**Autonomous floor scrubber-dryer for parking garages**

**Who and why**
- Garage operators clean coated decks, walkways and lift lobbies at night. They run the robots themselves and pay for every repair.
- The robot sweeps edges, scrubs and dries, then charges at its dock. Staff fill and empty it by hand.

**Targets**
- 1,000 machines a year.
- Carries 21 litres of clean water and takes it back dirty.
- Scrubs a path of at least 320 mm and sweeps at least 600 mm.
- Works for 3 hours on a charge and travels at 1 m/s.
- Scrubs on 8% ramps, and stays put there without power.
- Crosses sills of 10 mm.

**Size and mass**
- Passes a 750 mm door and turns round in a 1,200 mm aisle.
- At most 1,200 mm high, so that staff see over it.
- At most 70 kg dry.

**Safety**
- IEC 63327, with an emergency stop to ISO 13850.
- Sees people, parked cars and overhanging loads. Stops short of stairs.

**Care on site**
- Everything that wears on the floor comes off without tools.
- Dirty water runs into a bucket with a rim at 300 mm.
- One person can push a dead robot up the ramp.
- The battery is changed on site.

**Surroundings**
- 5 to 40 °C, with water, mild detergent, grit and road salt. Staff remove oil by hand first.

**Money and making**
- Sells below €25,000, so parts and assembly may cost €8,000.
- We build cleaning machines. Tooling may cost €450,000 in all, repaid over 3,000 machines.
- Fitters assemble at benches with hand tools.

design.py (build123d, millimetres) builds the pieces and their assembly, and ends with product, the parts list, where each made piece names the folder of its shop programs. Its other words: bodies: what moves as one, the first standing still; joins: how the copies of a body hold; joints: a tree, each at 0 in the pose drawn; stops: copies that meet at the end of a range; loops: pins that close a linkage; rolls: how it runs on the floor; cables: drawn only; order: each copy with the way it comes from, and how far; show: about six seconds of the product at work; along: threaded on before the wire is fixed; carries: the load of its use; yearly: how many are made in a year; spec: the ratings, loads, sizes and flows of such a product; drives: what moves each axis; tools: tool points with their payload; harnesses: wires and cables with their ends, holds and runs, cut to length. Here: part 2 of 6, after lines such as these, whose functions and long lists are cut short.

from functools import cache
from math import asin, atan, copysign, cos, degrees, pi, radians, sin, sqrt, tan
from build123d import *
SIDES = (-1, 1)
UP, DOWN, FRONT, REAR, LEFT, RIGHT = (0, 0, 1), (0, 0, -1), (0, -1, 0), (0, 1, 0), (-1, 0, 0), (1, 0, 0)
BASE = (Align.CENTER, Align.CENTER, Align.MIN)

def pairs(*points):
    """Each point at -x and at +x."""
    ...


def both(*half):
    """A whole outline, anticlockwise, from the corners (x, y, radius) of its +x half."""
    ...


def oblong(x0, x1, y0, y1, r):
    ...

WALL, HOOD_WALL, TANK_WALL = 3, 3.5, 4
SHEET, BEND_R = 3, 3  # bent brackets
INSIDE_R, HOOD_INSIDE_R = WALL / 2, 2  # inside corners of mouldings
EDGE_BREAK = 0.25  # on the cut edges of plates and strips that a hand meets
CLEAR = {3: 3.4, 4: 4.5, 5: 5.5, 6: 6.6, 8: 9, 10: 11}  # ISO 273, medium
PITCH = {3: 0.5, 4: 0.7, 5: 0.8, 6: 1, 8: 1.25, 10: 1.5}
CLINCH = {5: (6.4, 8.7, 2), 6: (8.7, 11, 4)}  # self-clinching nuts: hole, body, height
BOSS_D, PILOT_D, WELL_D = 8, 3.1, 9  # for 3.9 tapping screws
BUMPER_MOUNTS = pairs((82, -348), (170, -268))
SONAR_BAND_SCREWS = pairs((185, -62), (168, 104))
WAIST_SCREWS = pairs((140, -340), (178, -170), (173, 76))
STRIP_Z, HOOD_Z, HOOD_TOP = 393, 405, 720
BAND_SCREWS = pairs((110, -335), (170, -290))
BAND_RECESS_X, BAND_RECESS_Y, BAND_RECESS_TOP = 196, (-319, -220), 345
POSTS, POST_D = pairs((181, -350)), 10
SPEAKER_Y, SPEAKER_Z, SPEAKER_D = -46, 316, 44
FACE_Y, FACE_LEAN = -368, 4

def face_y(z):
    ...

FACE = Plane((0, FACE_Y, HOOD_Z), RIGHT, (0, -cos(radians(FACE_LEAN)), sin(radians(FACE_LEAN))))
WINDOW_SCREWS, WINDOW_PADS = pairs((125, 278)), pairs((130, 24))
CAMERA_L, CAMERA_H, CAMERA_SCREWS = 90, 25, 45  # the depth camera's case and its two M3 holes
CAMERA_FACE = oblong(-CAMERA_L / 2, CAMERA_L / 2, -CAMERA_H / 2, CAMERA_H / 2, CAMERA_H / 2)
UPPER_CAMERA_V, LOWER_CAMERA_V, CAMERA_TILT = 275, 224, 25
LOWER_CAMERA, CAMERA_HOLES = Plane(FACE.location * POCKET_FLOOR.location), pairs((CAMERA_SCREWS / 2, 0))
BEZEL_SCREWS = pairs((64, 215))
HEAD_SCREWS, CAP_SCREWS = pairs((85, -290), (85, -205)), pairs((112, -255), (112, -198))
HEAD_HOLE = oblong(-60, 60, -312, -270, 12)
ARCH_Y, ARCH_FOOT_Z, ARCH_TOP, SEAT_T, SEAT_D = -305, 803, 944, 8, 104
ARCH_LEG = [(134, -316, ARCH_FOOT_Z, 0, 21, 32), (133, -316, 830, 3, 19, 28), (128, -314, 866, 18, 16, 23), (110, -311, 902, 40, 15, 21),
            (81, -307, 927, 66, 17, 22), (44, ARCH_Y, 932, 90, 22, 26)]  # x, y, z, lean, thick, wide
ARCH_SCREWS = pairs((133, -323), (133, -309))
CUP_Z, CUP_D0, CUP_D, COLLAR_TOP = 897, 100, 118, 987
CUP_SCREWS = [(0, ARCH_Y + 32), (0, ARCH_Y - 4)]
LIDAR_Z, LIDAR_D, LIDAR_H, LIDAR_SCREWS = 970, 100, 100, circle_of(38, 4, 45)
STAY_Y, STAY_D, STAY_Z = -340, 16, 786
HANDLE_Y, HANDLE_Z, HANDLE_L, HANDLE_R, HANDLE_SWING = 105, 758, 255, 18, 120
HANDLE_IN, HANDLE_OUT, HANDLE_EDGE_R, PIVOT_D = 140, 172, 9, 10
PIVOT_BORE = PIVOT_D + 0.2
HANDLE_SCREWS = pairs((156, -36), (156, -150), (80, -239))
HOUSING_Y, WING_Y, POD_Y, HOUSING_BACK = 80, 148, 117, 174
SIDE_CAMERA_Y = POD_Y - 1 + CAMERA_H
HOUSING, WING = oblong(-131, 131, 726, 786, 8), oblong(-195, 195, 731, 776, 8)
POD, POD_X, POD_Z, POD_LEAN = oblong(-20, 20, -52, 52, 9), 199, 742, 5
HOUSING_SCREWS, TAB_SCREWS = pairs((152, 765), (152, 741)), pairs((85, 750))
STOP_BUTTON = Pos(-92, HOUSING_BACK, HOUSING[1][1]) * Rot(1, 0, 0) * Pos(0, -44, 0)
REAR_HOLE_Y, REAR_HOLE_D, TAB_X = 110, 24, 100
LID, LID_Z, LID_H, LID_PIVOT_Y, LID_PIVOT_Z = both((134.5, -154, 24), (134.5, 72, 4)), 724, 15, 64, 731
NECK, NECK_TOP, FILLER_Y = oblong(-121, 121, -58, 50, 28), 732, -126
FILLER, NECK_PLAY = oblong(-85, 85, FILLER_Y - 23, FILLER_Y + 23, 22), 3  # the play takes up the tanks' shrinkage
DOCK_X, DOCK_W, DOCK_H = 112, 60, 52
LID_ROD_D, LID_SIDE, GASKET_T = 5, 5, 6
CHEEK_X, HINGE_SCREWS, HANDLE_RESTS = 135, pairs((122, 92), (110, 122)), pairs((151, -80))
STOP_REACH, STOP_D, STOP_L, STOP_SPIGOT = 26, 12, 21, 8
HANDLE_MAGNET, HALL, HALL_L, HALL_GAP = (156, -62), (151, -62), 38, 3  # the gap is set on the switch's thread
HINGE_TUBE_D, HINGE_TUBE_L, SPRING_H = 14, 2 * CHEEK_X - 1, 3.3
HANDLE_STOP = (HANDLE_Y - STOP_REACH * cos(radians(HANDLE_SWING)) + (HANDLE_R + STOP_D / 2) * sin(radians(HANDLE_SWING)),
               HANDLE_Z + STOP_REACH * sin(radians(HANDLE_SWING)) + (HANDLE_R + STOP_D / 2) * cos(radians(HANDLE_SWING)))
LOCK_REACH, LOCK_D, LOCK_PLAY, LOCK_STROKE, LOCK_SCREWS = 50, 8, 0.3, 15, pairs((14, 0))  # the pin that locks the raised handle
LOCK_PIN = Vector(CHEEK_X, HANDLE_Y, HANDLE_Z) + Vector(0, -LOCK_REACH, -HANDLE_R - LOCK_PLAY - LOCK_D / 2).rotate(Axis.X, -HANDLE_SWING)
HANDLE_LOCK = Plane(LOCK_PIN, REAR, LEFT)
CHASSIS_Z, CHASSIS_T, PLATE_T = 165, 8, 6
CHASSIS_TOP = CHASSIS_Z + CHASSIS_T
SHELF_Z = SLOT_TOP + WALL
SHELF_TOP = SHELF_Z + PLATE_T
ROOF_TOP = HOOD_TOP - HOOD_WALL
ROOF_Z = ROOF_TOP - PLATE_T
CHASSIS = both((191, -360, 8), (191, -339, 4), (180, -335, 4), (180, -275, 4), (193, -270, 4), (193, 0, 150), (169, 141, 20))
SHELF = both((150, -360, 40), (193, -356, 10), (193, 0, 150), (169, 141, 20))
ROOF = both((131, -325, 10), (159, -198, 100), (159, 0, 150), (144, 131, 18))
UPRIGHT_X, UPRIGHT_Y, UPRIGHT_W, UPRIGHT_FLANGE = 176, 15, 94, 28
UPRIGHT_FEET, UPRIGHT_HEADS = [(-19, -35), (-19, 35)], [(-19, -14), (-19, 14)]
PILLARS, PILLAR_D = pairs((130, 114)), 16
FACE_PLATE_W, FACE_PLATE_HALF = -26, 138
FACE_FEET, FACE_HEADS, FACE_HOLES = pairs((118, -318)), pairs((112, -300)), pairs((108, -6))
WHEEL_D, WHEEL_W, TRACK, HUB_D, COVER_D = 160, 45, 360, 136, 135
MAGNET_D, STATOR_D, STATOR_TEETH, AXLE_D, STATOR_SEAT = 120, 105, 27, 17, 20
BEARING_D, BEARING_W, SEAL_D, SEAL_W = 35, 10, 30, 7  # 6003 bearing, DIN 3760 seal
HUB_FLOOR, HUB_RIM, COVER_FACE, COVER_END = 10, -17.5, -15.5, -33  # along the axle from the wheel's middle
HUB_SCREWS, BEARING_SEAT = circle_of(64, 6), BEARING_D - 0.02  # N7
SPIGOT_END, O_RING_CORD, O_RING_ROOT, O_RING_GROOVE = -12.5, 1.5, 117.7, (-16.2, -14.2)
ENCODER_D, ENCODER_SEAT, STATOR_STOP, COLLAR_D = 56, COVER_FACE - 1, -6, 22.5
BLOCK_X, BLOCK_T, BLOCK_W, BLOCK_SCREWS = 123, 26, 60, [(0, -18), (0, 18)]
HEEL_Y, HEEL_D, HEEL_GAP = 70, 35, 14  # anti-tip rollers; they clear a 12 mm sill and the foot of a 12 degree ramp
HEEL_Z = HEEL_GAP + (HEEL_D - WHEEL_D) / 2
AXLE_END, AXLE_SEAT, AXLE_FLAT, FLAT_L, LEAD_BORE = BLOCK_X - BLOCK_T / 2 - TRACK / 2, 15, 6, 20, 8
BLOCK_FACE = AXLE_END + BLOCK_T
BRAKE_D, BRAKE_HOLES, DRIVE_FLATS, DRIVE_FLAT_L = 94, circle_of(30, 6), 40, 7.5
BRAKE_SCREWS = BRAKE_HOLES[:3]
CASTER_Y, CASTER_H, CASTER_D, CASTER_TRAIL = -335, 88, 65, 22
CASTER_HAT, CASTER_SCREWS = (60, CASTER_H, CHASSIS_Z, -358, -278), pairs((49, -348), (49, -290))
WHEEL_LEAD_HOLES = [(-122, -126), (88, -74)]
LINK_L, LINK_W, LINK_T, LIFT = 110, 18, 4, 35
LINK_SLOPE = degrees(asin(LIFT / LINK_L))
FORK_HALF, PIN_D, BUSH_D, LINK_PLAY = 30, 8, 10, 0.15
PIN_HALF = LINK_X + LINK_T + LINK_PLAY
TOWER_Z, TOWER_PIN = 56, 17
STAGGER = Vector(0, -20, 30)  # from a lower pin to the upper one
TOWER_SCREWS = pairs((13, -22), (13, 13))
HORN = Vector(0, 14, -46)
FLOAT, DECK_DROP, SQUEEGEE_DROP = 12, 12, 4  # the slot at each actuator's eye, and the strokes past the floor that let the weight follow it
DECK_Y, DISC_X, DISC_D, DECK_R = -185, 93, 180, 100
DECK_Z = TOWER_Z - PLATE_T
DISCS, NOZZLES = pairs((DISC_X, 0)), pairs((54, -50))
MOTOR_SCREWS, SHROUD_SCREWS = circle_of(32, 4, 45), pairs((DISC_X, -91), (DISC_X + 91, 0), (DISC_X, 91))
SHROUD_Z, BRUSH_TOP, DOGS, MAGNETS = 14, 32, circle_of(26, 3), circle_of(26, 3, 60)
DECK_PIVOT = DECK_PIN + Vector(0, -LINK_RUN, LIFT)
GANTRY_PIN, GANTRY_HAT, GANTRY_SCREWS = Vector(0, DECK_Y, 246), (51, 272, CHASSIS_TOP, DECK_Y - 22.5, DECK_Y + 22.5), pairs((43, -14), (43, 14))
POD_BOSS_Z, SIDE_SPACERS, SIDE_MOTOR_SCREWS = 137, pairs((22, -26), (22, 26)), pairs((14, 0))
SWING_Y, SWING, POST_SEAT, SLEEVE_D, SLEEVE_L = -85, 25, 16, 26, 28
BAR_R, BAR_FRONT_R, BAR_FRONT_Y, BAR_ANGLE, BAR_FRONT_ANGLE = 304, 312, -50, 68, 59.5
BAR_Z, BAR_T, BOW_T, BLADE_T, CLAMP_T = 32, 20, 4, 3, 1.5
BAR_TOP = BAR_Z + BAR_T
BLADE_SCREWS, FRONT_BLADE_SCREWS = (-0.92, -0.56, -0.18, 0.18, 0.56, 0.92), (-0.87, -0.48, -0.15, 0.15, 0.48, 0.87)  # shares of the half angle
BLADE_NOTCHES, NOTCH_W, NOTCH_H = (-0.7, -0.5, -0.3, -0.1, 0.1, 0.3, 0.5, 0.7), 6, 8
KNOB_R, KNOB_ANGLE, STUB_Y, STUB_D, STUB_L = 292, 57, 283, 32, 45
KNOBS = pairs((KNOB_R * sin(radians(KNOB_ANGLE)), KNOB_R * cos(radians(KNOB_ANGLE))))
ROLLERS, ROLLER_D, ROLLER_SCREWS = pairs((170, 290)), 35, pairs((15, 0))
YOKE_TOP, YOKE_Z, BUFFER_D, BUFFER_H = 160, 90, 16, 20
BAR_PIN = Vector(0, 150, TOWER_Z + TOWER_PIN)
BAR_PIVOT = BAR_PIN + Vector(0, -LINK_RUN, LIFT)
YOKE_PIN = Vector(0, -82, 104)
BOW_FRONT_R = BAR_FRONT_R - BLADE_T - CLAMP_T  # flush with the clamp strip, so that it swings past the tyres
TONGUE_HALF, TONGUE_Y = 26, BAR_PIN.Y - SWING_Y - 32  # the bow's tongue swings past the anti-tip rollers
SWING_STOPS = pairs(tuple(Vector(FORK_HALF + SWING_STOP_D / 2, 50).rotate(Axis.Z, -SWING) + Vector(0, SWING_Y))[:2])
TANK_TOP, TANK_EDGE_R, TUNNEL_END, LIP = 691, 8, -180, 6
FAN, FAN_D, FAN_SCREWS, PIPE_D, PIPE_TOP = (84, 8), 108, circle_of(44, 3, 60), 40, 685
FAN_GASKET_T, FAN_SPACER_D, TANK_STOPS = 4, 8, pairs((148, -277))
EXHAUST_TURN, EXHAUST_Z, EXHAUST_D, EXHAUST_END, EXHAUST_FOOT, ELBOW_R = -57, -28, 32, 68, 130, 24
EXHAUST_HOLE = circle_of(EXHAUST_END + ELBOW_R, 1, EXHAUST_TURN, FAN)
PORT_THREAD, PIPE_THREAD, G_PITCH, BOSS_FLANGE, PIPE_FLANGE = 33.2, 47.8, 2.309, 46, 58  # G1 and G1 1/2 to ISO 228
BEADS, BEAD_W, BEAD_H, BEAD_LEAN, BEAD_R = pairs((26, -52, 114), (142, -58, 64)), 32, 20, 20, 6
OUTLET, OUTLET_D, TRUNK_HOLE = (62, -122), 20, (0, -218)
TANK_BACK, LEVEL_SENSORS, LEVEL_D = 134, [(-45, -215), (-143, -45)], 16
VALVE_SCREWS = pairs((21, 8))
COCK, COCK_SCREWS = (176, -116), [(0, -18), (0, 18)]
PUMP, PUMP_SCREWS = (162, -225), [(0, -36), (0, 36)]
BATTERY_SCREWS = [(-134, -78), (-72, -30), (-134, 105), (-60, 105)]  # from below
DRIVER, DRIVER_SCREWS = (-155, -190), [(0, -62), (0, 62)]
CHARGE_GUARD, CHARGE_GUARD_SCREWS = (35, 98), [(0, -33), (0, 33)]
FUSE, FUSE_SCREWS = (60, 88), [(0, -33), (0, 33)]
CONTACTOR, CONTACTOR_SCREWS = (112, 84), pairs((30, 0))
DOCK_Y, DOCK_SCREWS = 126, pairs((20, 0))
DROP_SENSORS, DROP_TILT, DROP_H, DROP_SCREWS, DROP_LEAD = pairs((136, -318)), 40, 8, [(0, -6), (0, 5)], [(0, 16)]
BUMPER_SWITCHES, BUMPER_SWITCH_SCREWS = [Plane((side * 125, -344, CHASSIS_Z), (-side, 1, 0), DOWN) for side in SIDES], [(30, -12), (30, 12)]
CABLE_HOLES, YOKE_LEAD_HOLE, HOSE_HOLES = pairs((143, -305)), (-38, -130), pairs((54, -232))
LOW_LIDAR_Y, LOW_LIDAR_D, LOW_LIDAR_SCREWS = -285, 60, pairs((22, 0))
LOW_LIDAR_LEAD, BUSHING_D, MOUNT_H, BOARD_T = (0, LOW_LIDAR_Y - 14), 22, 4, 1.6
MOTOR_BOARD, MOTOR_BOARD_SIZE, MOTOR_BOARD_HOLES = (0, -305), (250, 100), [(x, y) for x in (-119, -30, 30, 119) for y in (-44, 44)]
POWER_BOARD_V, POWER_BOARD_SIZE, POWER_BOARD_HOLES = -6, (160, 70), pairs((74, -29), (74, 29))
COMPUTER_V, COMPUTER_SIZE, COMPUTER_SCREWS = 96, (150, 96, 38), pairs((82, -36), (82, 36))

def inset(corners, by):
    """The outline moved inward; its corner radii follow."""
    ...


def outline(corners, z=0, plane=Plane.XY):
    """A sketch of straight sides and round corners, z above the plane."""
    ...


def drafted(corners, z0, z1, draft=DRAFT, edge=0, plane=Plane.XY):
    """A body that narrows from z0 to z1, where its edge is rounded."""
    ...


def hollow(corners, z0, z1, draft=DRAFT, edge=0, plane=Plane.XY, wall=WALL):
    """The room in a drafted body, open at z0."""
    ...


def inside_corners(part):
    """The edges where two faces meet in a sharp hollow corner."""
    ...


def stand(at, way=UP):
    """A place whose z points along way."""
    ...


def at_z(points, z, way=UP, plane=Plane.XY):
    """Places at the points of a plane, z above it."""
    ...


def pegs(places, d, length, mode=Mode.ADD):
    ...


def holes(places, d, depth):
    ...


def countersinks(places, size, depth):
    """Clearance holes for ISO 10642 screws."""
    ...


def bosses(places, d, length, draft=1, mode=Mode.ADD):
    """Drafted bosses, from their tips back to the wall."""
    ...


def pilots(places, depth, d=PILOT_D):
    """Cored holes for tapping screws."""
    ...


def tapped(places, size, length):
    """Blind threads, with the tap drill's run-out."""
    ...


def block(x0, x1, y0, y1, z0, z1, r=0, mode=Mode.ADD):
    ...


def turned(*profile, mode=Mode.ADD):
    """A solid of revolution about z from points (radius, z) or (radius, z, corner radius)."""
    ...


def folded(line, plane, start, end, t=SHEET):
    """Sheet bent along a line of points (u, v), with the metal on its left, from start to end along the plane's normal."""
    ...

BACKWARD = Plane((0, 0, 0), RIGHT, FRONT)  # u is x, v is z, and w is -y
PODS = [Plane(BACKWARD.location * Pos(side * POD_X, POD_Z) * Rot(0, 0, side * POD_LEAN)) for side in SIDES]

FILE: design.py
def make_arch(drilled=True):
    """Two legs and the lidar's seat in one casting."""
    posts = [(x, ARCH_Y + y) for x, y in LIDAR_SCREWS]
    with BuildPart() as arch:
        for side in SIDES:
            loft([outline(oblong(-thick / 2, thick / 2, -wide / 2, wide / 2, 6.5), plane=Plane(Pos(side * x, y, z) * Rot(0, -side * lean, 0)))
                  for x, y, z, lean, thick, wide in ARCH_LEG])
        block(-SEAT_D / 2, SEAT_D / 2, ARCH_Y - SEAT_D / 2, ARCH_Y + SEAT_D / 2, ARCH_TOP - SEAT_T, ARCH_TOP, SEAT_D / 2 - 7)
        if drilled:
            holes(at_z([(0, STAY_Y)], ARCH_TOP, DOWN), STAY_D, SEAT_T)
            holes(at_z(posts, ARCH_TOP, DOWN), CLEAR[4], SEAT_T)
            holes(at_z(CUP_SCREWS, ARCH_TOP, DOWN), 4, SEAT_T)
            tapped(at_z(ARCH_SCREWS, ARCH_FOOT_Z), 4, 11)
    return arch.part


@cache
def cup_body():
    with BuildPart() as body:
        turned((0, 0), (CUP_D0 / 2, 0, 6), (CUP_D / 2 - 0.6, 28, 60), (CUP_D / 2, ARCH_TOP - CUP_Z), (0, ARCH_TOP - CUP_Z))
        bosses(at_z([(0, STAY_Y - ARCH_Y)], 4, DOWN), STAY_D + 0.2, 5, 1, Mode.SUBTRACT)
        bosses(at_z([(x, y - ARCH_Y) for x, y in CUP_SCREWS], ARCH_TOP - SEAT_T - CUP_Z - 2.5, DOWN), WELL_D, 40, 1, Mode.SUBTRACT)
    return body.part


def cup_notches():
    """The ways of the arch's legs through the cup's wall."""
    with BuildPart() as notches:
        for side in SIDES:
            extrude(outline(both((13.2, 23, 6), (14.4, ARCH_TOP - CUP_Z + 1, 0)), side * 40, Plane.YZ), 25, dir=(side, 0, 0))
    return notches.part


def make_lidar_cup():
    height, wall, seat = ARCH_TOP - CUP_Z, 2.5, ARCH_TOP - SEAT_T - CUP_Z
    wells = at_z([(x, y - ARCH_Y) for x, y in CUP_SCREWS], seat, DOWN)
    with BuildPart() as room:
        turned((0, wall), (CUP_D0 / 2 - 1.9, wall, 3.5), (CUP_D / 2 - 0.6 - wall, 28.4, 57.5), (CUP_D / 2 - wall, height + 1), (0, height + 1))
        bosses(wells, WELL_D + 2 * wall, 40, 1, Mode.SUBTRACT)
        bosses(at_z([(0, STAY_Y - ARCH_Y)], 4 + wall, DOWN), STAY_D + 2 * wall, 6, 1, Mode.SUBTRACT)
    with BuildPart() as cup:
        add(cup_body())
        add(room.part, mode=Mode.SUBTRACT)
        fillet(inside_corners(cup.part).filter_by(lambda edge: edge.center().Z < wall + 1), INSIDE_R)
        add(cup_notches(), mode=Mode.SUBTRACT)
        holes(wells, CLEAR[4], wall)
        holes(at_z([(0, STAY_Y - ARCH_Y)], 4), STAY_D - 3, wall)
    return cup.part


@cache
def collar_body():
    with BuildPart() as body:
        turned((0, 0), (CUP_D / 2, 0), (CUP_D / 2 - 1.2, COLLAR_TOP - ARCH_TOP, 6), (0, COLLAR_TOP - ARCH_TOP))
    return body.part


def make_lidar_collar():
    height, wall = COLLAR_TOP - ARCH_TOP, 2.5
    with BuildPart() as collar:
        add(collar_body())
        turned((0, 0), (CUP_D / 2 - wall, 0), (CUP_D / 2 - 1.1 - wall, height - wall, 3.5), (0, height - wall), mode=Mode.SUBTRACT)
        holes([Location()], LIDAR_D + 0.6, height)
    return collar.part


def make_centre_stay():
    """Tube that carries the lidar's lead."""
    with BuildPart() as stay:
        pegs([Location()], STAY_D, CUP_Z + 4 - STAY_Z)
        holes([Location()], STAY_D - 3, CUP_Z + 4 - STAY_Z)
    return stay.part


def handle_form(way, wall):
    """Outside (wall 0) or room of a half of the loop, about its pivot."""
    width = HANDLE_OUT - HANDLE_IN
    loop = [(HANDLE_OUT, -HANDLE_L, 56), (HANDLE_OUT, 40, 11), (HANDLE_IN, 40, 11), (HANDLE_IN, width - HANDLE_L, 56 - width)]
    with BuildPart() as form:
        add(hollow(both(*loop), 0, way * HANDLE_R, 1, HANDLE_EDGE_R) if wall else drafted(both(*loop), 0, way * HANDLE_R, 1, HANDLE_EDGE_R))
        nose = inset([(-300, -30, 0), (HANDLE_R + 0.5, -30, 0), (HANDLE_R - 0.5, HANDLE_R + 2, HANDLE_R + 1), (-300, HANDLE_R + 2, 0)], wall)
        extrude(outline([(y, way * z, r) for y, z, r in nose], plane=Plane.YZ), 200, both=True, mode=Mode.INTERSECT)
        if wall:  # a saddle for the rod
            add(drafted(oblong(-200, 200, -1.2, 1.2, 0), -2 * way, way * HANDLE_R, -1), mode=Mode.SUBTRACT)
        if way < 0:
            bosses(at_z(HANDLE_SCREWS, 1.5 * wall - WALL, DOWN), WELL_D + 1.6 * wall, 25, 1, Mode.SUBTRACT)
    return form.part


@cache
def handle_body(way):
    return handle_form(way, 0)


def handle_half(way):
    with BuildPart() as half:
        add(handle_body(way))
        add(handle_form(way, WALL), mode=Mode.SUBTRACT)
        fillet(inside_corners(half.part).filter_by(lambda edge: abs(edge.center().Y) < WALL), INSIDE_R)  # at the saddle
        if way > 0:
            bosses(at_z(HANDLE_SCREWS, 0), BOSS_D, HANDLE_R - 1)
            pilots(at_z(HANDLE_SCREWS, 0), HANDLE_R - WALL)
        else:
            holes(at_z(HANDLE_SCREWS, 0, DOWN), CLEAR[4], WALL)
        holes([stand((-200, 0, 0), RIGHT)], PIVOT_BORE, 400)
    return half.part


def make_handle_top():
    return handle_half(1)


def make_handle_bottom():
    return handle_half(-1)


HOUSING_PARTS = [(HOUSING, HOUSING_Y, BACKWARD), (WING, WING_Y, BACKWARD), *((POD, POD_Y, pod) for pod in PODS)]


@cache
def housing_body():
    with BuildPart() as body:
        for corners, front, plane in HOUSING_PARTS:
            add(drafted(corners, -HOUSING_BACK, -front, 1, 4, plane))
        fillet(inside_corners(body.part), INSIDE_R)
    return body.part


def tab_notch():
    """The way of the bracket's tab through the housing's floor."""
    with BuildPart() as notch:
        extrude(outline(both((TAB_X + 1, HOUSING_BACK - 8, 2), (TAB_X + 2, HOUSING_BACK + 1, 0)), HOUSING[0][1] - 2), WALL + 3, dir=UP)
    return notch.part


def make_hinge_housing(drilled=True):
    """Covers the handle's bracket, and ends in a camera pod on each side."""
    tips = at_z(HOUSING_SCREWS, -HOUSING_BACK, plane=BACKWARD)
    with BuildPart() as housing:
        add(housing_body())
        for corners, front, plane in HOUSING_PARTS:
            add(hollow(corners, -HOUSING_BACK, -front, 1, WALL + INSIDE_R, plane), mode=Mode.SUBTRACT)
        for pod in PODS:
            extrude(outline([(v, u, r) for u, v, r in inset(CAMERA_FACE, -0.4)], -POD_Y, pod), WALL + 1, dir=REAR, mode=Mode.SUBTRACT)
        bosses(tips, BOSS_D, HOUSING_BACK - WING_Y - 1, 0.6)
        fillet(inside_corners(housing.part), INSIDE_R / 2)
        pilots(tips, HOUSING_BACK - WING_Y - WALL)
        add(tab_notch(), mode=Mode.SUBTRACT)
        if drilled:
            holes([STOP_BUTTON * Pos(0, 0, -5)], 22.5, 7)  # IEC 60947-5-1, 22 mm
            holes(at_z([(0, REAR_HOLE_Y)], HOUSING[0][1]), REAR_HOLE_D, 6)
            holes([stand((-140, HANDLE_Y, HANDLE_Z), RIGHT)], HINGE_TUBE_D + 1, 280)
    return housing.part


@cache
def housing_back_body():
    """With a hollow post behind each camera screw."""
    wells = [place for pod in PODS for place in at_z([(0, side * CAMERA_SCREWS / 2) for side in SIDES], -SIDE_CAMERA_Y, DOWN, pod)]
    with BuildPart() as body:
        for corners, _, plane in HOUSING_PARTS:
            extrude(outline(corners, -HOUSING_BACK, plane), WALL, dir=REAR)
        bosses(wells, 12, HOUSING_BACK + 1 - SIDE_CAMERA_Y)
        fillet(inside_corners(body.part), INSIDE_R)
    return body.part


def make_housing_back():
    wells = [place for pod in PODS for place in at_z([(0, side * CAMERA_SCREWS / 2) for side in SIDES], -SIDE_CAMERA_Y, DOWN, pod)]
    with BuildPart() as back:
        add(housing_back_body())
        bosses([well * Pos(0, 0, WALL) for well in wells], 7.5, 45, 1, Mode.SUBTRACT)
        holes(wells, CLEAR[3], WALL)
        for points, size in ((HOUSING_SCREWS, 4), (TAB_SCREWS, 3)):
            holes(at_z(points, -HOUSING_BACK, DOWN, BACKWARD), CLEAR[size], WALL)
    return back.part


@cache
def lid_body():
    return drafted(LID, LID_Z, LID_Z + LID_H, 1, 3.5)


def finger_notch():
    with BuildPart() as notch:
        extrude(outline(both((42, LID_Z - 1, 0), (38, LID_Z + 7, 4)), -LID[0][1] + 2, BACKWARD), WALL + 3, dir=REAR)
    return notch.part


def make_lid(drilled=True):
    with BuildPart() as lid:
        add(lid_body())
        add(hollow([(x - copysign(LID_SIDE - WALL, x), y, r) for x, y, r in LID], LID_Z, LID_Z + LID_H, 1), mode=Mode.SUBTRACT)
        fillet(inside_corners(lid.part), INSIDE_R)
        add(finger_notch(), mode=Mode.SUBTRACT)
        if drilled:
            holes([stand((-150, LID_PIVOT_Y, LID_PIVOT_Z), RIGHT)], LID_ROD_D + 0.2, 300)
    return lid.part


NECK_SEAL, NECK_SEAL_T, NECK_GRIP = both((97, -161, 30), (97, -70, 6), (132, -70, 24), (132, 58, 30)), 1.5, 0.5


def make_neck_seal():
    """Stretched over both necks, it keeps spilt water out of the hood."""
    with BuildPart() as seal:
        extrude(outline(NECK_SEAL), NECK_SEAL_T, dir=UP)
        for neck in (NECK, FILLER):
            extrude(outline(inset(neck, NECK_GRIP)), NECK_SEAL_T, dir=UP, mode=Mode.SUBTRACT)
    return seal.part


def make_lid_gasket():
    with BuildPart() as gasket:
        extrude(outline(inset(NECK, -4)), GASKET_T, dir=UP)
        extrude(outline(inset(NECK, 9)), GASKET_T, dir=UP, mode=Mode.SUBTRACT)
    return gasket.part


# ---------------------------------------------------------------- frame
def around(centres, points):
    return [(x + u, y + v) for x, y in centres for u, v in points]


def upright_holes(points):
    return [(side * (UPRIGHT_X + x), UPRIGHT_Y + y) for side in SIDES for x, y in points]


def across(*points, start=-150):
    """Places for holes along x through the points."""
    return [stand((start, p.Y, p.Z), RIGHT) for p in map(Vector, points)]


AXLE_SCREWS = around(pairs((BLOCK_X, 0)), BLOCK_SCREWS)
UNITS = [(DRIVER, DRIVER_SCREWS), (FUSE, FUSE_SCREWS), (CONTACTOR, CONTACTOR_SCREWS), (CHARGE_GUARD, CHARGE_GUARD_SCREWS), (PUMP, PUMP_SCREWS), (OUTLET, VALVE_SCREWS), (COCK, COCK_SCREWS)]
CHASSIS_THREADS = {
    3: around([MOTOR_BOARD], MOTOR_BOARD_HOLES) + [tuple(switch.from_local_coords(at))[:2] for switch in BUMPER_SWITCHES for at in BUMPER_SWITCH_SCREWS],
    4: WAIST_SCREWS + [at for centre, points in UNITS for at in around([centre], points)],
    5: BUMPER_MOUNTS + SONAR_BAND_SCREWS + SWING_STOPS + around([(0, DECK_Y)], GANTRY_SCREWS),
    6: POSTS + CASTER_SCREWS + upright_holes(UPRIGHT_FEET)}
CHASSIS_HOLES = {CLEAR[5]: around([(DOCK_X, DOCK_Y)], DOCK_SCREWS), CLEAR[6]: BATTERY_SCREWS}
CHASSIS_SINKS = {8: AXLE_SCREWS + [(0, SWING_Y)]}
SHELF_THREADS = {3: around(DROP_SENSORS, DROP_SCREWS), 5: BAND_SCREWS + FACE_FEET + TANK_STOPS}
SHELF_SINKS = {4: around([FAN], FAN_SCREWS), 6: upright_holes(UPRIGHT_HEADS)}
ROOF_THREADS = {5: HEAD_SCREWS + HANDLE_RESTS + HINGE_SCREWS, 8: [HALL]}
ROOF_SINKS = {5: FACE_HEADS, 6: PILLARS}
DECK_THREADS = {4: SHROUD_SCREWS, 5: TOWER_SCREWS, 6: NOZZLES}


def plate_holes(top, t, threads, sinks=None):
    for size, points in threads.items():
        holes(at_z(points, top, DOWN), size, t)
    for size, points in (sinks or {}).items():
        countersinks(at_z(points, top, DOWN), size, t)


def make_chassis():
    with BuildPart() as plate:
        extrude(outline(CHASSIS, CHASSIS_Z), CHASSIS_T, dir=UP)
        holes(at_z(around([(0, DECK_Y)], DISCS), CHASSIS_Z), 84, CHASSIS_T)
        block(-24, 24, DECK_Y - 20, DECK_Y + 62, CHASSIS_Z, CHASSIS_TOP, 10, Mode.SUBTRACT)
        holes(at_z(EXHAUST_HOLE, CHASSIS_Z), EXHAUST_D + 8, CHASSIS_T)
        holes(at_z([COCK], CHASSIS_Z), 20, CHASSIS_T)
        holes(at_z(WHEEL_LEAD_HOLES + CABLE_HOLES + HOSE_HOLES, CHASSIS_Z), BUSHING_D, CHASSIS_T)
        holes(at_z([YOKE_LEAD_HOLE], CHASSIS_Z), 16, CHASSIS_T)
        for d, points in CHASSIS_HOLES.items():
            holes(at_z(points, CHASSIS_Z), d, CHASSIS_T)
        plate_holes(CHASSIS_TOP, CHASSIS_T, CHASSIS_THREADS, CHASSIS_SINKS)
    return plate.part


def make_shelf():
    with BuildPart() as plate:
        extrude(outline(SHELF, SHELF_Z), PLATE_T, dir=UP)
        block(-210, -178, SPEAKER_Y - 27, SPEAKER_Y + 27, SHELF_Z, SHELF_TOP, 5, Mode.SUBTRACT)
        for side in SIDES:
            block(*sorted((side * (BAND_RECESS_X - 6), side * 210)), BAND_RECESS_Y[0] - 6, BAND_RECESS_Y[1] + 6, SHELF_Z, SHELF_TOP, 2, Mode.SUBTRACT)
        for points, d in (([FAN], PIPE_FLANGE + 2 * NECK_PLAY), ([OUTLET], 40), ([TRUNK_HOLE], 24), ([LOW_LIDAR_LEAD], 20), (POSTS, CLEAR[5]), (PILLARS, CLEAR[6]),
                          (around([(0, LOW_LIDAR_Y)], LOW_LIDAR_SCREWS), CLEAR[4]), (around(DROP_SENSORS, DROP_LEAD), LEAD_BORE)):
            holes(at_z(points, SHELF_Z), d, PLATE_T)
        plate_holes(SHELF_TOP, PLATE_T, SHELF_THREADS, SHELF_SINKS)
    return plate.part


def make_top_plate():
    with BuildPart() as plate:
        extrude(outline(ROOF, ROOF_Z), PLATE_T, dir=UP)
        for mouth in (inset(NECK, -NECK_PLAY), inset(FILLER, -NECK_PLAY), HEAD_HOLE, oblong(-68, 68, -254, -166, 12)):
            extrude(outline(mouth, ROOF_Z), PLATE_T, dir=UP, mode=Mode.SUBTRACT)
        holes(at_z([(0, REAR_HOLE_Y)], ROOF_Z), REAR_HOLE_D + 4, PLATE_T)
        plate_holes(ROOF_TOP, PLATE_T, ROOF_THREADS, ROOF_SINKS)
    return plate.part


def make_upright():
    height = SHELF_Z - CHASSIS_TOP
    with BuildPart() as upright:
        folded([(-UPRIGHT_FLANGE, 0), (0, 0), (0, height), (-UPRIGHT_FLANGE, height)], Plane.XZ, -UPRIGHT_W / 2, UPRIGHT_W / 2)
        holes(at_z(UPRIGHT_FEET, 0), CLEAR[6], SHEET)
        holes(at_z(UPRIGHT_FEET, height, DOWN), 10, SHEET)  # for the driver
        holes(at_z(UPRIGHT_HEADS, height, DOWN), CLINCH[6][0], SHEET)
    return upright.part


def stud_post(d, length, stud, stud_length, socket):
    """A round post with a threaded stud below and a tapped hole above."""
    root = stud / 2 - 0.8 * PITCH[stud]
    with BuildPart() as post:
        turned((0, -stud_length), (root, -stud_length), (stud / 2, 0.8 * PITCH[stud] - stud_length), (stud / 2, -2), (root, -2), (root, 0),
               (d / 2, 0), (d / 2, length), (0, length))
        tapped([stand((0, 0, length), DOWN)], socket, 13)
    return post.part


def make_post():
    return stud_post(POST_D, SHELF_Z - CHASSIS_TOP, 6, CHASSIS_T, 5)


def make_pillar():
    with BuildPart() as pillar:
        pegs([Location()], PILLAR_D, ROOF_Z - SHELF_TOP)
        tapped([Location(), stand((0, 0, ROOF_Z - SHELF_TOP), DOWN)], 6, 13)
    return pillar.part


def face_plate_y(z):
    return face_y(z) - FACE_PLATE_W / cos(radians(FACE_LEAN))


FACE_BACK = Plane(FACE.location * Pos(0, 0, FACE_PLATE_W - SHEET) * Rot(0, 180, 0))
FACE_THREADS = WINDOW_SCREWS + around([(0, POWER_BOARD_V)], POWER_BOARD_HOLES) + around([(0, COMPUTER_V)], COMPUTER_SCREWS)
UPPER_CAMERA = Plane(FACE.location * Pos(0, UPPER_CAMERA_V, FACE_PLATE_W))


def make_face_plate():
    """Carries window, cameras, computer and power board, and props the top plate."""
    line = [(-290, ROOF_Z), (face_plate_y(ROOF_Z), ROOF_Z), (face_plate_y(SHELF_TOP), SHELF_TOP), (-309, SHELF_TOP)]
    with BuildPart() as plate:
        folded(line, Plane.YZ, -FACE_PLATE_HALF, FACE_PLATE_HALF)
        block(-66, 66, -330, -280, ROOF_Z - 10, ROOF_Z + 1, mode=Mode.SUBTRACT)
        extrude(outline(oblong(-56, 56, 196, 256, 6), FACE_PLATE_W, FACE), SHEET, dir=-FACE.z_dir, mode=Mode.SUBTRACT)
        for points, d in ((FACE_THREADS, 3), (BEZEL_SCREWS, CLEAR[4]), (around([(0, UPPER_CAMERA_V)], CAMERA_HOLES), CLEAR[3]), (FACE_HOLES + [(0, UPPER_CAMERA_V)], BUSHING_D)):
            holes(at_z(points, FACE_PLATE_W, DOWN, FACE), d, SHEET)
        holes(at_z(FACE_FEET, SHELF_TOP), CLEAR[5], SHEET)
        holes(at_z(FACE_HEADS, ROOF_Z, DOWN), CLINCH[5][0], SHEET)
    return plate.part


def make_hinge_bracket():
    """Cheeks for the handle and the lid, an ear for the handle's lock, and a tab for the housing."""
    outer, top, foot = CHEEK_X + SHEET, HANDLE_Z + 24, HOOD_TOP + SHEET + BEND_R
    cheek = [(HOUSING_Y, HOOD_TOP - 1, 0), (WING_Y - 1, HOOD_TOP - 1, 0), (WING_Y - 1, top, 10), (HANDLE_Y - 14, top, 14), (LID_PIVOT_Y - 8, LID_PIVOT_Z + 5, 6),
             (LID_PIVOT_Y - 8, foot + 0.2, 3), (HOUSING_Y - 7, foot + 0.2, 0), (HOUSING_Y - 7, foot + 4, 3), (HOUSING_Y, foot + 4, 3)]
    ear_top = LOCK_PIN.Z + 12
    eared = [*cheek[:3], (LOCK_PIN.Y + 20, ear_top, 8), (LOCK_PIN.Y - 20, ear_top, 8), *cheek[4:]]
    with BuildPart() as sides:
        extrude(outline(cheek, plane=Plane.YZ), outer + 1, dir=LEFT)
        extrude(outline(eared, plane=Plane.YZ), outer + 1, dir=RIGHT)
    with BuildPart() as bracket:
        folded([(-outer, top), (-outer, HOOD_TOP), (outer, HOOD_TOP), (outer, ear_top)], BACKWARD, -WING_Y, -40)
        add(sides.part, mode=Mode.INTERSECT)
        holes(at_z([(0, 0)], 0, DOWN, HANDLE_LOCK), LOCK_D + 0.5, SHEET)
        holes(at_z(LOCK_SCREWS, 0, DOWN, HANDLE_LOCK), 4, SHEET)
        folded([(WING_Y - 2, HOOD_TOP), (HOUSING_BACK, HOOD_TOP), (HOUSING_BACK, HANDLE_Z + 2)], Plane.YZ, -TAB_X, TAB_X)
        holes(at_z(HINGE_SCREWS, HOOD_TOP), CLEAR[5], SHEET)
        holes(at_z([(0, REAR_HOLE_Y)], HOOD_TOP), REAR_HOLE_D + 4, SHEET)
        holes(across((0, HANDLE_Y, HANDLE_Z)), PIVOT_D + 0.1, 300)
        holes(across((0, LID_PIVOT_Y, LID_PIVOT_Z)), LID_ROD_D + 0.1, 300)
        holes(across((0, *HANDLE_STOP)), STOP_SPIGOT, 300)
        holes(at_z(TAB_SCREWS, -HOUSING_BACK, UP, BACKWARD), 3, SHEET)
    return bracket.part


def make_handle_stop():
    with BuildPart() as pin:
        pegs([Location()], STOP_D, STOP_L)
        pegs([Pos(0, 0, -SHEET)], STOP_SPIGOT - 0.1, SHEET)
    return pin.part


def make_hinge_tube():
    """Limits how far the disc springs draw the cheeks together."""
    return tube(HINGE_TUBE_D, HINGE_TUBE_D - 3, HINGE_TUBE_L)


ROD_HALF = HANDLE_OUT + 2  # short of the washers, so that the locked screws set the friction


def make_handle_rod():
    with BuildPart() as rod:
        turned((0, -ROD_HALF), (PIVOT_D / 2 - 0.5, -ROD_HALF), (PIVOT_D / 2, 0.5 - ROD_HALF), (PIVOT_D / 2, ROD_HALF - 0.5), (PIVOT_D / 2 - 0.5, ROD_HALF), (0, ROD_HALF))
        tapped([stand((0, 0, side * ROD_HALF), (0, 0, -side)) for side in SIDES], 6, 13)
    return rod.part


def clip_end(r, z, groove, clip):
    """The end of a pin, from its groove for a DIN 6799 clip."""
    return [(r, z), (groove / 2, z), (groove / 2, z + clip + 0.1), (r, z + clip + 0.1), (r, z + 2.5), (r - 0.5, z + 3), (0, z + 3)]


PIN_SHANK, PIN_HEAD = PIN_D - 0.05, 12
LINK_PIN = [(0, -PIN_HALF - 2), (PIN_HEAD / 2, -PIN_HALF - 2), (PIN_HEAD / 2, -PIN_HALF), (PIN_SHANK / 2, -PIN_HALF), *clip_end(PIN_SHANK / 2, PIN_HALF, 7, 0.9)]
LID_ROD_HALF = CHEEK_X + SHEET + 0.3
LID_ROD = clip_end(LID_ROD_D / 2, LID_ROD_HALF, 4, 0.7)


def make_lid_rod():
    with BuildPart() as rod:
        turned(*[(r, -z) for r, z in LID_ROD[::-1]], *LID_ROD)
    return rod.part


# ---------------------------------------------------------------- wheels, z outward along the axle
def make_axle_block():
    top = CHASSIS_Z - WHEEL_D / 2
    heel = [(16, -20, 14), (HEEL_Y + 1, HEEL_Z - 16.5, 10), (HEEL_Y + 16, HEEL_Z, 10), (BLOCK_W / 2, 20, 30)]
    with BuildPart() as post:
        extrude(outline([*heel, (BLOCK_W / 2, top, 0), (-BLOCK_W / 2, top, 0), (-BLOCK_W / 2, top - 24, 20), (-17, -20, 12)], plane=Plane.YZ), BLOCK_T / 2, both=True)
        holes(across((0, HEEL_Y, HEEL_Z)), 8, 300)
        holes(across((0, 0, 0)), AXLE_SEAT, 300)
        holes(across(*((0, y, z) for y, z in BRAKE_SCREWS)), CLEAR[4], 300)
        chamfer([edge for edge in post.edges().filter_by(GeomType.CIRCLE) if abs(edge.radius - AXLE_SEAT / 2) < 0.01], 0.3)
        tapped(at_z(BLOCK_SCREWS, top, DOWN), 8, 16)
        holes(at_z(pairs((6, 0)), -20), 6, 14)
    return post.part


AXLE_STUB = [(AXLE_SEAT / 2 - 0.515, AXLE_END), (AXLE_SEAT / 2 - 0.015, AXLE_END + 0.5), (AXLE_SEAT / 2 - 0.015, BLOCK_FACE), (AXLE_D / 2 - 0.3, BLOCK_FACE),
             (AXLE_D / 2, BLOCK_FACE + 1), (AXLE_D / 2, COVER_FACE)]
AXLE = [(COLLAR_D / 2, COVER_FACE), (COLLAR_D / 2, STATOR_STOP), (STATOR_SEAT / 2 + 0.015, STATOR_STOP), (STATOR_SEAT / 2 + 0.015, HUB_FLOOR - 0.5),
        (STATOR_SEAT / 2 - 0.3, HUB_FLOOR), (AXLE_D / 2, HUB_FLOOR), (AXLE_D / 2, HUB_FLOOR + 9), (AXLE_D / 2 - 0.5, HUB_FLOOR + 9.5)]
LEAD_Z = -11


def make_axle():
    """Hollow for the motor's lead. Shoulders stop the stator and the block; the set screws sit between the walls of its flat."""
    with BuildPart() as axle:
        turned((0, AXLE_END), *AXLE_STUB, *AXLE, (0, AXLE[-1][1]))
        holes([Pos(0, 0, AXLE_END)], LEAD_BORE, LEAD_Z + 5 - AXLE_END)
        holes([stand((0, 0, LEAD_Z), RIGHT)], 6.5, STATOR_SEAT)
        block(AXLE_FLAT, AXLE_D, -AXLE_D, AXLE_D, AXLE_END + (BLOCK_T - FLAT_L) / 2, AXLE_END + (BLOCK_T + FLAT_L) / 2, mode=Mode.SUBTRACT)
    return axle.part


HUB_BORE = [(MAGNET_D / 2 + 0.5, HUB_RIM), (MAGNET_D / 2, HUB_RIM + 0.5), (MAGNET_D / 2, HUB_FLOOR), (BEARING_D / 2 + 0.5, HUB_FLOOR), (BEARING_SEAT / 2, HUB_FLOOR + 0.5),
            (BEARING_SEAT / 2, HUB_FLOOR + BEARING_W), (SEAL_D / 2, HUB_FLOOR + BEARING_W), (SEAL_D / 2, WHEEL_W / 2)]
COVER_BORE = [(MAGNET_D / 2 - 5, SPIGOT_END), (MAGNET_D / 2 - 5, COVER_FACE), (ENCODER_D / 2 + 0.05, COVER_FACE), (ENCODER_D / 2 + 0.05, ENCODER_SEAT), (BEARING_D / 2 + 0.5, ENCODER_SEAT),
              (BEARING_SEAT / 2, ENCODER_SEAT - 0.5), (BEARING_SEAT / 2, COVER_FACE - BEARING_W - 0.2), (SEAL_D / 2, COVER_FACE - BEARING_W - 0.2), (SEAL_D / 2, COVER_END)]
COVER_SPIGOT = [(MAGNET_D / 2 - 0.5, SPIGOT_END), (MAGNET_D / 2 - 0.02, SPIGOT_END - 0.5), (MAGNET_D / 2 - 0.02, HUB_RIM), (COVER_D / 2, HUB_RIM), (COVER_D / 2, -WHEEL_W / 2)]
COVER_BOSS = [(21, COVER_END), (22, COVER_END + 1), (22, -WHEEL_W / 2)]


def make_hub_shell():
    with BuildPart() as shell:
        turned(*HUB_BORE, (HUB_D / 2, WHEEL_W / 2), (HUB_D / 2, HUB_RIM))
        tapped(at_z(HUB_SCREWS, HUB_RIM), 4, 9)
    return shell.part


def make_hub_cover():
    """An O-ring seals its spigot, and two flats on its boss drive the brake's disc."""
    z0, z1 = O_RING_GROOVE
    with BuildPart() as cover:
        turned(*COVER_BORE, *COVER_BOSS, *COVER_SPIGOT[::-1])
        turned((O_RING_ROOT / 2, z0), (MAGNET_D / 2, z0), (MAGNET_D / 2, z1), (O_RING_ROOT / 2, z1), mode=Mode.SUBTRACT)
        for side in SIDES:
            block(*sorted((side * DRIVE_FLATS / 2, side * 25)), -25, 25, COVER_END, COVER_END + DRIVE_FLAT_L, mode=Mode.SUBTRACT)
        holes(at_z(HUB_SCREWS, HUB_RIM, DOWN), CLEAR[4], 5)
    return cover.part


def make_tyre():
    with BuildPart() as tyre:
        turned((HUB_D / 2 + 0.02, -WHEEL_W / 2), (WHEEL_D / 2, -WHEEL_W / 2, 9), (WHEEL_D / 2, WHEEL_W / 2, 9), (HUB_D / 2 + 0.02, WHEEL_W / 2))
    return tyre.part


def hat(foot, z0, z1, y0, y1):
    """A top-hat section whose web lies at z0 and whose feet bear at z1."""
    flange = z1 - SHEET if z1 > z0 else z1 + SHEET
    line = [(-foot, flange), (-FORK_HALF, flange), (-FORK_HALF, z0), (FORK_HALF, z0), (FORK_HALF, flange), (foot, flange)]
    folded(line if z1 > z0 else line[::-1], BACKWARD, -y1, -y0)


def make_caster_bracket():
    """Carries the caster, and the pivots of the deck's links."""
    with BuildPart() as bracket:
        hat(*CASTER_HAT)
        holes(at_z([(0, CASTER_Y)], CASTER_H), 10.5, SHEET)
        holes(at_z(CASTER_SCREWS, CHASSIS_Z, DOWN), CLEAR[6], SHEET)
        holes(across(DECK_PIVOT, DECK_PIVOT + STAGGER), PIN_D, 300)
    return bracket.part


# ---------------------------------------------------------------- lifts
def float_slot(pin, way, width):
    """Through both cheeks, from the end in which the pin lifts."""
    r = width / 2
    extrude(outline(oblong(-r, FLOAT + r, -r, r, r), plane=Plane(pin, way, RIGHT)), FORK_HALF + 1, both=True, mode=Mode.SUBTRACT)


def make_gantry():
    with BuildPart() as gantry:
        hat(*GANTRY_HAT)
        holes(at_z(around([(0, DECK_Y)], GANTRY_SCREWS), CHASSIS_TOP), CLEAR[5], SHEET)
        float_slot(GANTRY_PIN, UP, PIN_D)
    return gantry.part

TOWER_PINS = [Vector(0, 0, TOWER_PIN), Vector(0, 0, TOWER_PIN) + STAGGER]


def make_tower():
    """Takes the trailing ends of the links, on the deck and on the squeegee."""
    top = TOWER_PINS[1].Z + 11
    with BuildPart() as tower:
        folded([(-FORK_HALF, top), (-FORK_HALF, 0), (FORK_HALF, 0), (FORK_HALF, top)], BACKWARD, -22, 32)
        extrude(outline([(-32, -1, 0), (22, -1, 0), (22, 24, 8), (-8, top, 10), (-32, top, 10)], plane=Plane.YZ), 40, both=True, mode=Mode.INTERSECT)
        holes(at_z(TOWER_SCREWS, 0), CLEAR[5], SHEET)
        holes(across(*TOWER_PINS), PIN_D, 300)
    return tower.part


def make_link():
    with BuildPart() as link:
        with BuildSketch():
            SlotCenterPoint((LINK_L / 2, 0), (0, 0), LINK_W)
            with Locations((0, 0), (LINK_L, 0)):
                Circle(BUSH_D / 2, mode=Mode.SUBTRACT)
        extrude(amount=LINK_T)
    return link.part


HORN_EYE = tuple(Vector(HORN.Y, HORN.Z).rotate(Axis.Z, LINK_SLOPE))[:2]


def make_crank():
    """A link with a horn for the squeegee's actuator."""
    with BuildPart() as crank:
        with BuildSketch():
            SlotCenterPoint((LINK_L / 2, 0), (0, 0), LINK_W)
            add(outline([(x, y, LINK_W / 2) for x, y, _ in inset([(0, 0, 0), (*HORN_EYE, 0), (60, 0, 0)], -LINK_W / 2)]))
            with Locations((0, 0), (LINK_L, 0)):
                Circle(BUSH_D / 2, mode=Mode.SUBTRACT)
            with Locations(HORN_EYE):
                Circle(PIN_D / 2, mode=Mode.SUBTRACT)
        extrude(amount=LINK_T)
    return crank.part


def make_link_pin():
    with BuildPart() as pin:
        turned(*LINK_PIN)
    return pin.part


# ---------------------------------------------------------------- deck, about its middle on the floor
def figure_eight(radius, z):
    """Two lobes round the discs, joined by a waist."""
    waist = DECK_R + 40 - radius
    centre = Vector(0, sqrt((DECK_R + 40) ** 2 - DISC_X ** 2))
    touch = centre + (Vector(DISC_X, 0) - centre).normalized() * waist
    edges = []
    for side in SIDES:
        edges.append(Edge.make_three_point_arc((side * touch.X, -side * touch.Y, z), (side * (DISC_X + radius), 0, z), (side * touch.X, side * touch.Y, z)))
        edges.append(Edge.make_three_point_arc((side * touch.X, side * touch.Y, z), (0, side * (centre.Y - waist), z), (-side * touch.X, side * touch.Y, z)))
    return Face(Wire(edges))


def make_deck_plate():
    with BuildPart() as plate:
        extrude(figure_eight(DECK_R, DECK_Z), PLATE_T, dir=UP)
        holes(at_z(DISCS, DECK_Z), 36.4, PLATE_T)
        holes(at_z(around(DISCS, MOTOR_SCREWS), DECK_Z), CLEAR[5], PLATE_T)
        plate_holes(TOWER_Z, PLATE_T, DECK_THREADS)
    return plate.part


@cache
def shroud_body():
    with BuildPart() as body:
        loft([figure_eight(DECK_R + 1, SHROUD_Z), figure_eight(DECK_R, DECK_Z)], ruled=True)
    return body.part


def make_splash_shroud():
    with BuildPart() as shroud:
        add(shroud_body())
        loft([figure_eight(DECK_R + 1 - WALL, SHROUD_Z - 1), figure_eight(DECK_R - WALL, DECK_Z - WALL)], ruled=True, mode=Mode.SUBTRACT)
        extrude(figure_eight(DECK_R - 16, DECK_Z), WALL, dir=DOWN, mode=Mode.SUBTRACT)
        holes(at_z(SHROUD_SCREWS, DECK_Z, DOWN), 5, WALL)
    return shroud.part


BRUSH_HUB = [(14, -8), (14.9, -7), (14.9, 0), (35, 0), (35, 8), (13, 8), (13, 15)]
SHAFT_D, KEY_W, KEY_TOP = 12, 4, 7.8  # DIN 6885 key 4 x 4
DOG_HOLE = 5.97


def make_brush_hub():
    """Three pins drive the brush, and three magnets hold it."""
    with BuildPart() as hub:
        turned((SHAFT_D / 2, -8), *BRUSH_HUB, (SHAFT_D / 2, 15))
        block(0, KEY_TOP, -KEY_W / 2, KEY_W / 2, -8, 15, mode=Mode.SUBTRACT)
        holes(at_z(DOGS, 0), DOG_HOLE, 8)
        holes(at_z(MAGNETS, 0), 12.1, 3)
    return hub.part


def make_side_motor_plate():
    with BuildPart() as plate:
        block(-29, 29, -33, 33, -SHEET, 0, 7)
        holes(at_z([(0, 0)], 0, DOWN), 12.3, SHEET)
        holes(at_z(SIDE_MOTOR_SCREWS, 0, DOWN), CLEAR[3], SHEET)
        holes(at_z(SIDE_SPACERS, 0, DOWN), CLEAR[4], SHEET)
    return plate.part


# ---------------------------------------------------------------- squeegee, about its swing axis on the floor
YOKE_PINS = [p - Vector(0, SWING_Y, 0) for p in (YOKE_PIN, BAR_PIVOT, BAR_PIVOT + STAGGER)]


def make_yoke():
    end = YOKE_PINS[1].Y + 12
    with BuildPart() as yoke:
        folded([(FORK_HALF, YOKE_Z), (FORK_HALF, YOKE_TOP), (-FORK_HALF, YOKE_TOP), (-FORK_HALF, YOKE_Z)], BACKWARD, -end, 22)
        side = [(-22, YOKE_TOP + 1, 0), (-22, YOKE_Z + 24, 8), (-6, YOKE_Z, 8), (end, YOKE_Z, 10), (end, YOKE_TOP + 1, 0)]
        extrude(outline(side, plane=Plane.YZ), 40, both=True, mode=Mode.INTERSECT)
        holes(at_z([(0, 0)], YOKE_TOP, DOWN), SLEEVE_D + 0.2, SHEET)
        holes(across(*YOKE_PINS[1:]), PIN_D, 300)
        float_slot(YOKE_PINS[0], BAR_PIVOT + HORN - YOKE_PIN, PIN_D + 0.2)
    return yoke.part


def make_yoke_sleeve():
    with BuildPart() as sleeve:
        pegs([Location()], SLEEVE_D, SLEEVE_L)
        holes([Location()], POST_SEAT + 2, SLEEVE_L)
    return sleeve.part


SWING_POST = [(POST_SEAT / 2 - 0.53, 0), (POST_SEAT / 2 - 0.03, -0.5), (POST_SEAT / 2 - 0.03, -SLEEVE_L - 2.3),
              (12, -SLEEVE_L - 2.3), (12, -SLEEVE_L - 8)]
SPANNER = 21


def make_swing_post():
    with BuildPart() as post:
        turned((0, 0), *SWING_POST, (0, SWING_POST[-1][1]))
        tapped([stand((0, 0, 0), DOWN)], 8, 16)
        for side in SIDES:
            block(*sorted((side * SPANNER / 2, side * 15)), -15, 15, SWING_POST[-1][1], SWING_POST[-1][1] + 4, mode=Mode.SUBTRACT)
    return post.part


def on_arc(radius, angle, centre=0, z=0):
    return Vector(radius * sin(radians(angle)), centre + radius * cos(radians(angle)), z)


def between_arcs(outer, inner, z):
    """A sketch between two arcs (radius, half angle, centre)."""
    a, b = ([on_arc(radius, share * angle, centre, z) for share in (-1, 0, 1)] for radius, angle, centre in (outer, inner))
    return Face(Wire([Edge.make_three_point_arc(*a), Edge.make_line(a[2], b[2]), Edge.make_three_point_arc(*b[::-1]), Edge.make_line(b[0], a[0])]))


# Each seat of a blade: radius, half angle, centre, and the way the blade lies from it.
REAR_SEAT, FRONT_SEAT = (BAR_R, BAR_ANGLE, 0, 1), (BAR_FRONT_R, BAR_FRONT_ANGLE, BAR_FRONT_Y, -1)


def seat_places(seat, off, shares=None, z=BAR_Z + BAR_T / 2, way=-1):
    """Places off a blade's seat, pointing into the bar (way -1) or away from it."""
    radius, angle, centre, out = seat
    shares = shares or (BLADE_SCREWS if out > 0 else FRONT_BLADE_SCREWS)
    return [stand(on_arc(radius + out * off, share * angle, centre, z), on_arc(way * out, share * angle)) for share in shares]


def make_squeegee_bar():
    """A crescent, so that the blades close toward the ends."""
    with BuildPart() as bar:
        extrude(between_arcs(REAR_SEAT[:3], FRONT_SEAT[:3], BAR_Z), BAR_T, dir=UP)
        holes(at_z([(0, STUB_Y)], BAR_Z), 25, BAR_T)
        holes(at_z(KNOBS, BAR_Z), 8, BAR_T)
        tapped(seat_places(REAR_SEAT, 0.5) + seat_places(FRONT_SEAT, 0.5), 4, 9.5)
    return bar.part


def curved_strip(seat, off, t, z0, z1, notched=False, edge=0):
    radius, angle, centre, out = seat
    with BuildPart() as strip:
        extrude(between_arcs((radius + out * (off + t), angle, centre), (radius + out * off, angle, centre), z0), z1 - z0, dir=UP)
        if edge:
            chamfer(strip.edges(), edge)
        holes(seat_places(seat, 6), 5, 7)
        if notched:
            with Locations(*[Pos(on_arc(radius, along * angle, centre)) * Rot(0, 0, -along * angle) for along in BLADE_NOTCHES]):
                Box(NOTCH_W, 4 * t, NOTCH_H, align=BASE, mode=Mode.SUBTRACT)
    return strip.part


def make_rear_blade():
    return curved_strip(REAR_SEAT, 0, BLADE_T, 0, BAR_TOP - 0.5)


def make_front_blade():
    """Notches let the water in."""
    return curved_strip(FRONT_SEAT, 0, BLADE_T, 0, BAR_TOP - 0.5, True)


def make_rear_clamp_strip():
    return curved_strip(REAR_SEAT, BLADE_T, CLAMP_T, BAR_Z + 1, BAR_TOP - 1, edge=EDGE_BREAK)


def make_front_clamp_strip():
    return curved_strip(FRONT_SEAT, BLADE_T, CLAMP_T, BAR_Z + 1, BAR_TOP - 1, edge=EDGE_BREAK)


BOW_TOWER = around([(0, BAR_PIN.Y - SWING_Y)], TOWER_SCREWS)


def make_squeegee_bow():
    """The bar hangs under it by the two knobs."""
    with BuildPart() as bow:
        extrude(between_arcs((BAR_R, 62, 0), (BOW_FRONT_R, 54, BAR_FRONT_Y), BAR_TOP), BOW_T, dir=UP)
        extrude(outline(both((TONGUE_HALF, TONGUE_Y, 10), (80, 255, 0), (20, 280, 0)), BAR_TOP), BOW_T, dir=UP)
        for x, y in ROLLERS:
            block(x - 23, x + 23, y - 62, y + 12, BAR_TOP, TOWER_Z, 8)
        holes(at_z([(0, STUB_Y)], BAR_TOP), STUB_D - 3, BOW_T)
        holes(at_z(KNOBS, BAR_TOP), CLEAR[8], BOW_T)
        holes(at_z(around(ROLLERS, ROLLER_SCREWS), BAR_TOP), CLEAR[4], BOW_T)
        holes(at_z(BOW_TOWER, BAR_TOP), CLEAR[5], BOW_T)
    return bow.part


def tube(d, bore, length):
    with BuildPart() as piece:
        with BuildSketch():
            Circle(d / 2)
            Circle(bore / 2, mode=Mode.SUBTRACT)
        extrude(amount=length)
    return piece.part


def make_hose_stub():
    return tube(STUB_D, STUB_D - 3, STUB_L)  # for a 32 mm hose


# ---------------------------------------------------------------- tanks and fan
def flute(x, y, depth):
    """Corners of a stiffening flute in a wall that runs along x; depth is positive in a front wall."""
    way = 1 if depth > 0 else -1
    return [(x - way * 24, y, 18), (x - way * 8, y + depth, 18), (x + way * 8, y + depth, 18), (x + way * 24, y, 18)]


CLEAN_TANK = [(z, both(*flute(95, -268, 6), (half, -268, 20), (half, -90, 20), *flute(110, -90, -6))) for z, half in ((SHELF_TOP, 192), (TANK_TOP, 172))]
RECOVERY_TANK = [(z, both(*flute(40, -87 + lean, 14), *flute(118, -87 + lean, 14), (half, -87 + lean, 20), (half, 0, 150), (half - 15, 96, 24), (116, 98, 16), (108, TANK_BACK - lean, 16)))
                 for z, half, lean in ((SHELF_TOP, 186, 0), (TANK_TOP, 171, 2))]


def tunnel(wall):
    """The trunk's way under the clean tank."""
    return drafted(inset(oblong(-24, 24, SHELF_TOP - 40, SHELF_TOP + 36, 16), -wall), 280, -TUNNEL_END - wall, 2, 8 + wall, BACKWARD)


def bead(x, front, back, wall):
    foot = oblong(x - BEAD_W / 2, x + BEAD_W / 2, front, back, BEAD_W / 2 - 1)
    return drafted(inset(foot, -wall / cos(radians(BEAD_LEAN))), SHELF_TOP, SHELF_TOP + BEAD_H + wall, BEAD_LEAN, BEAD_R + wall)
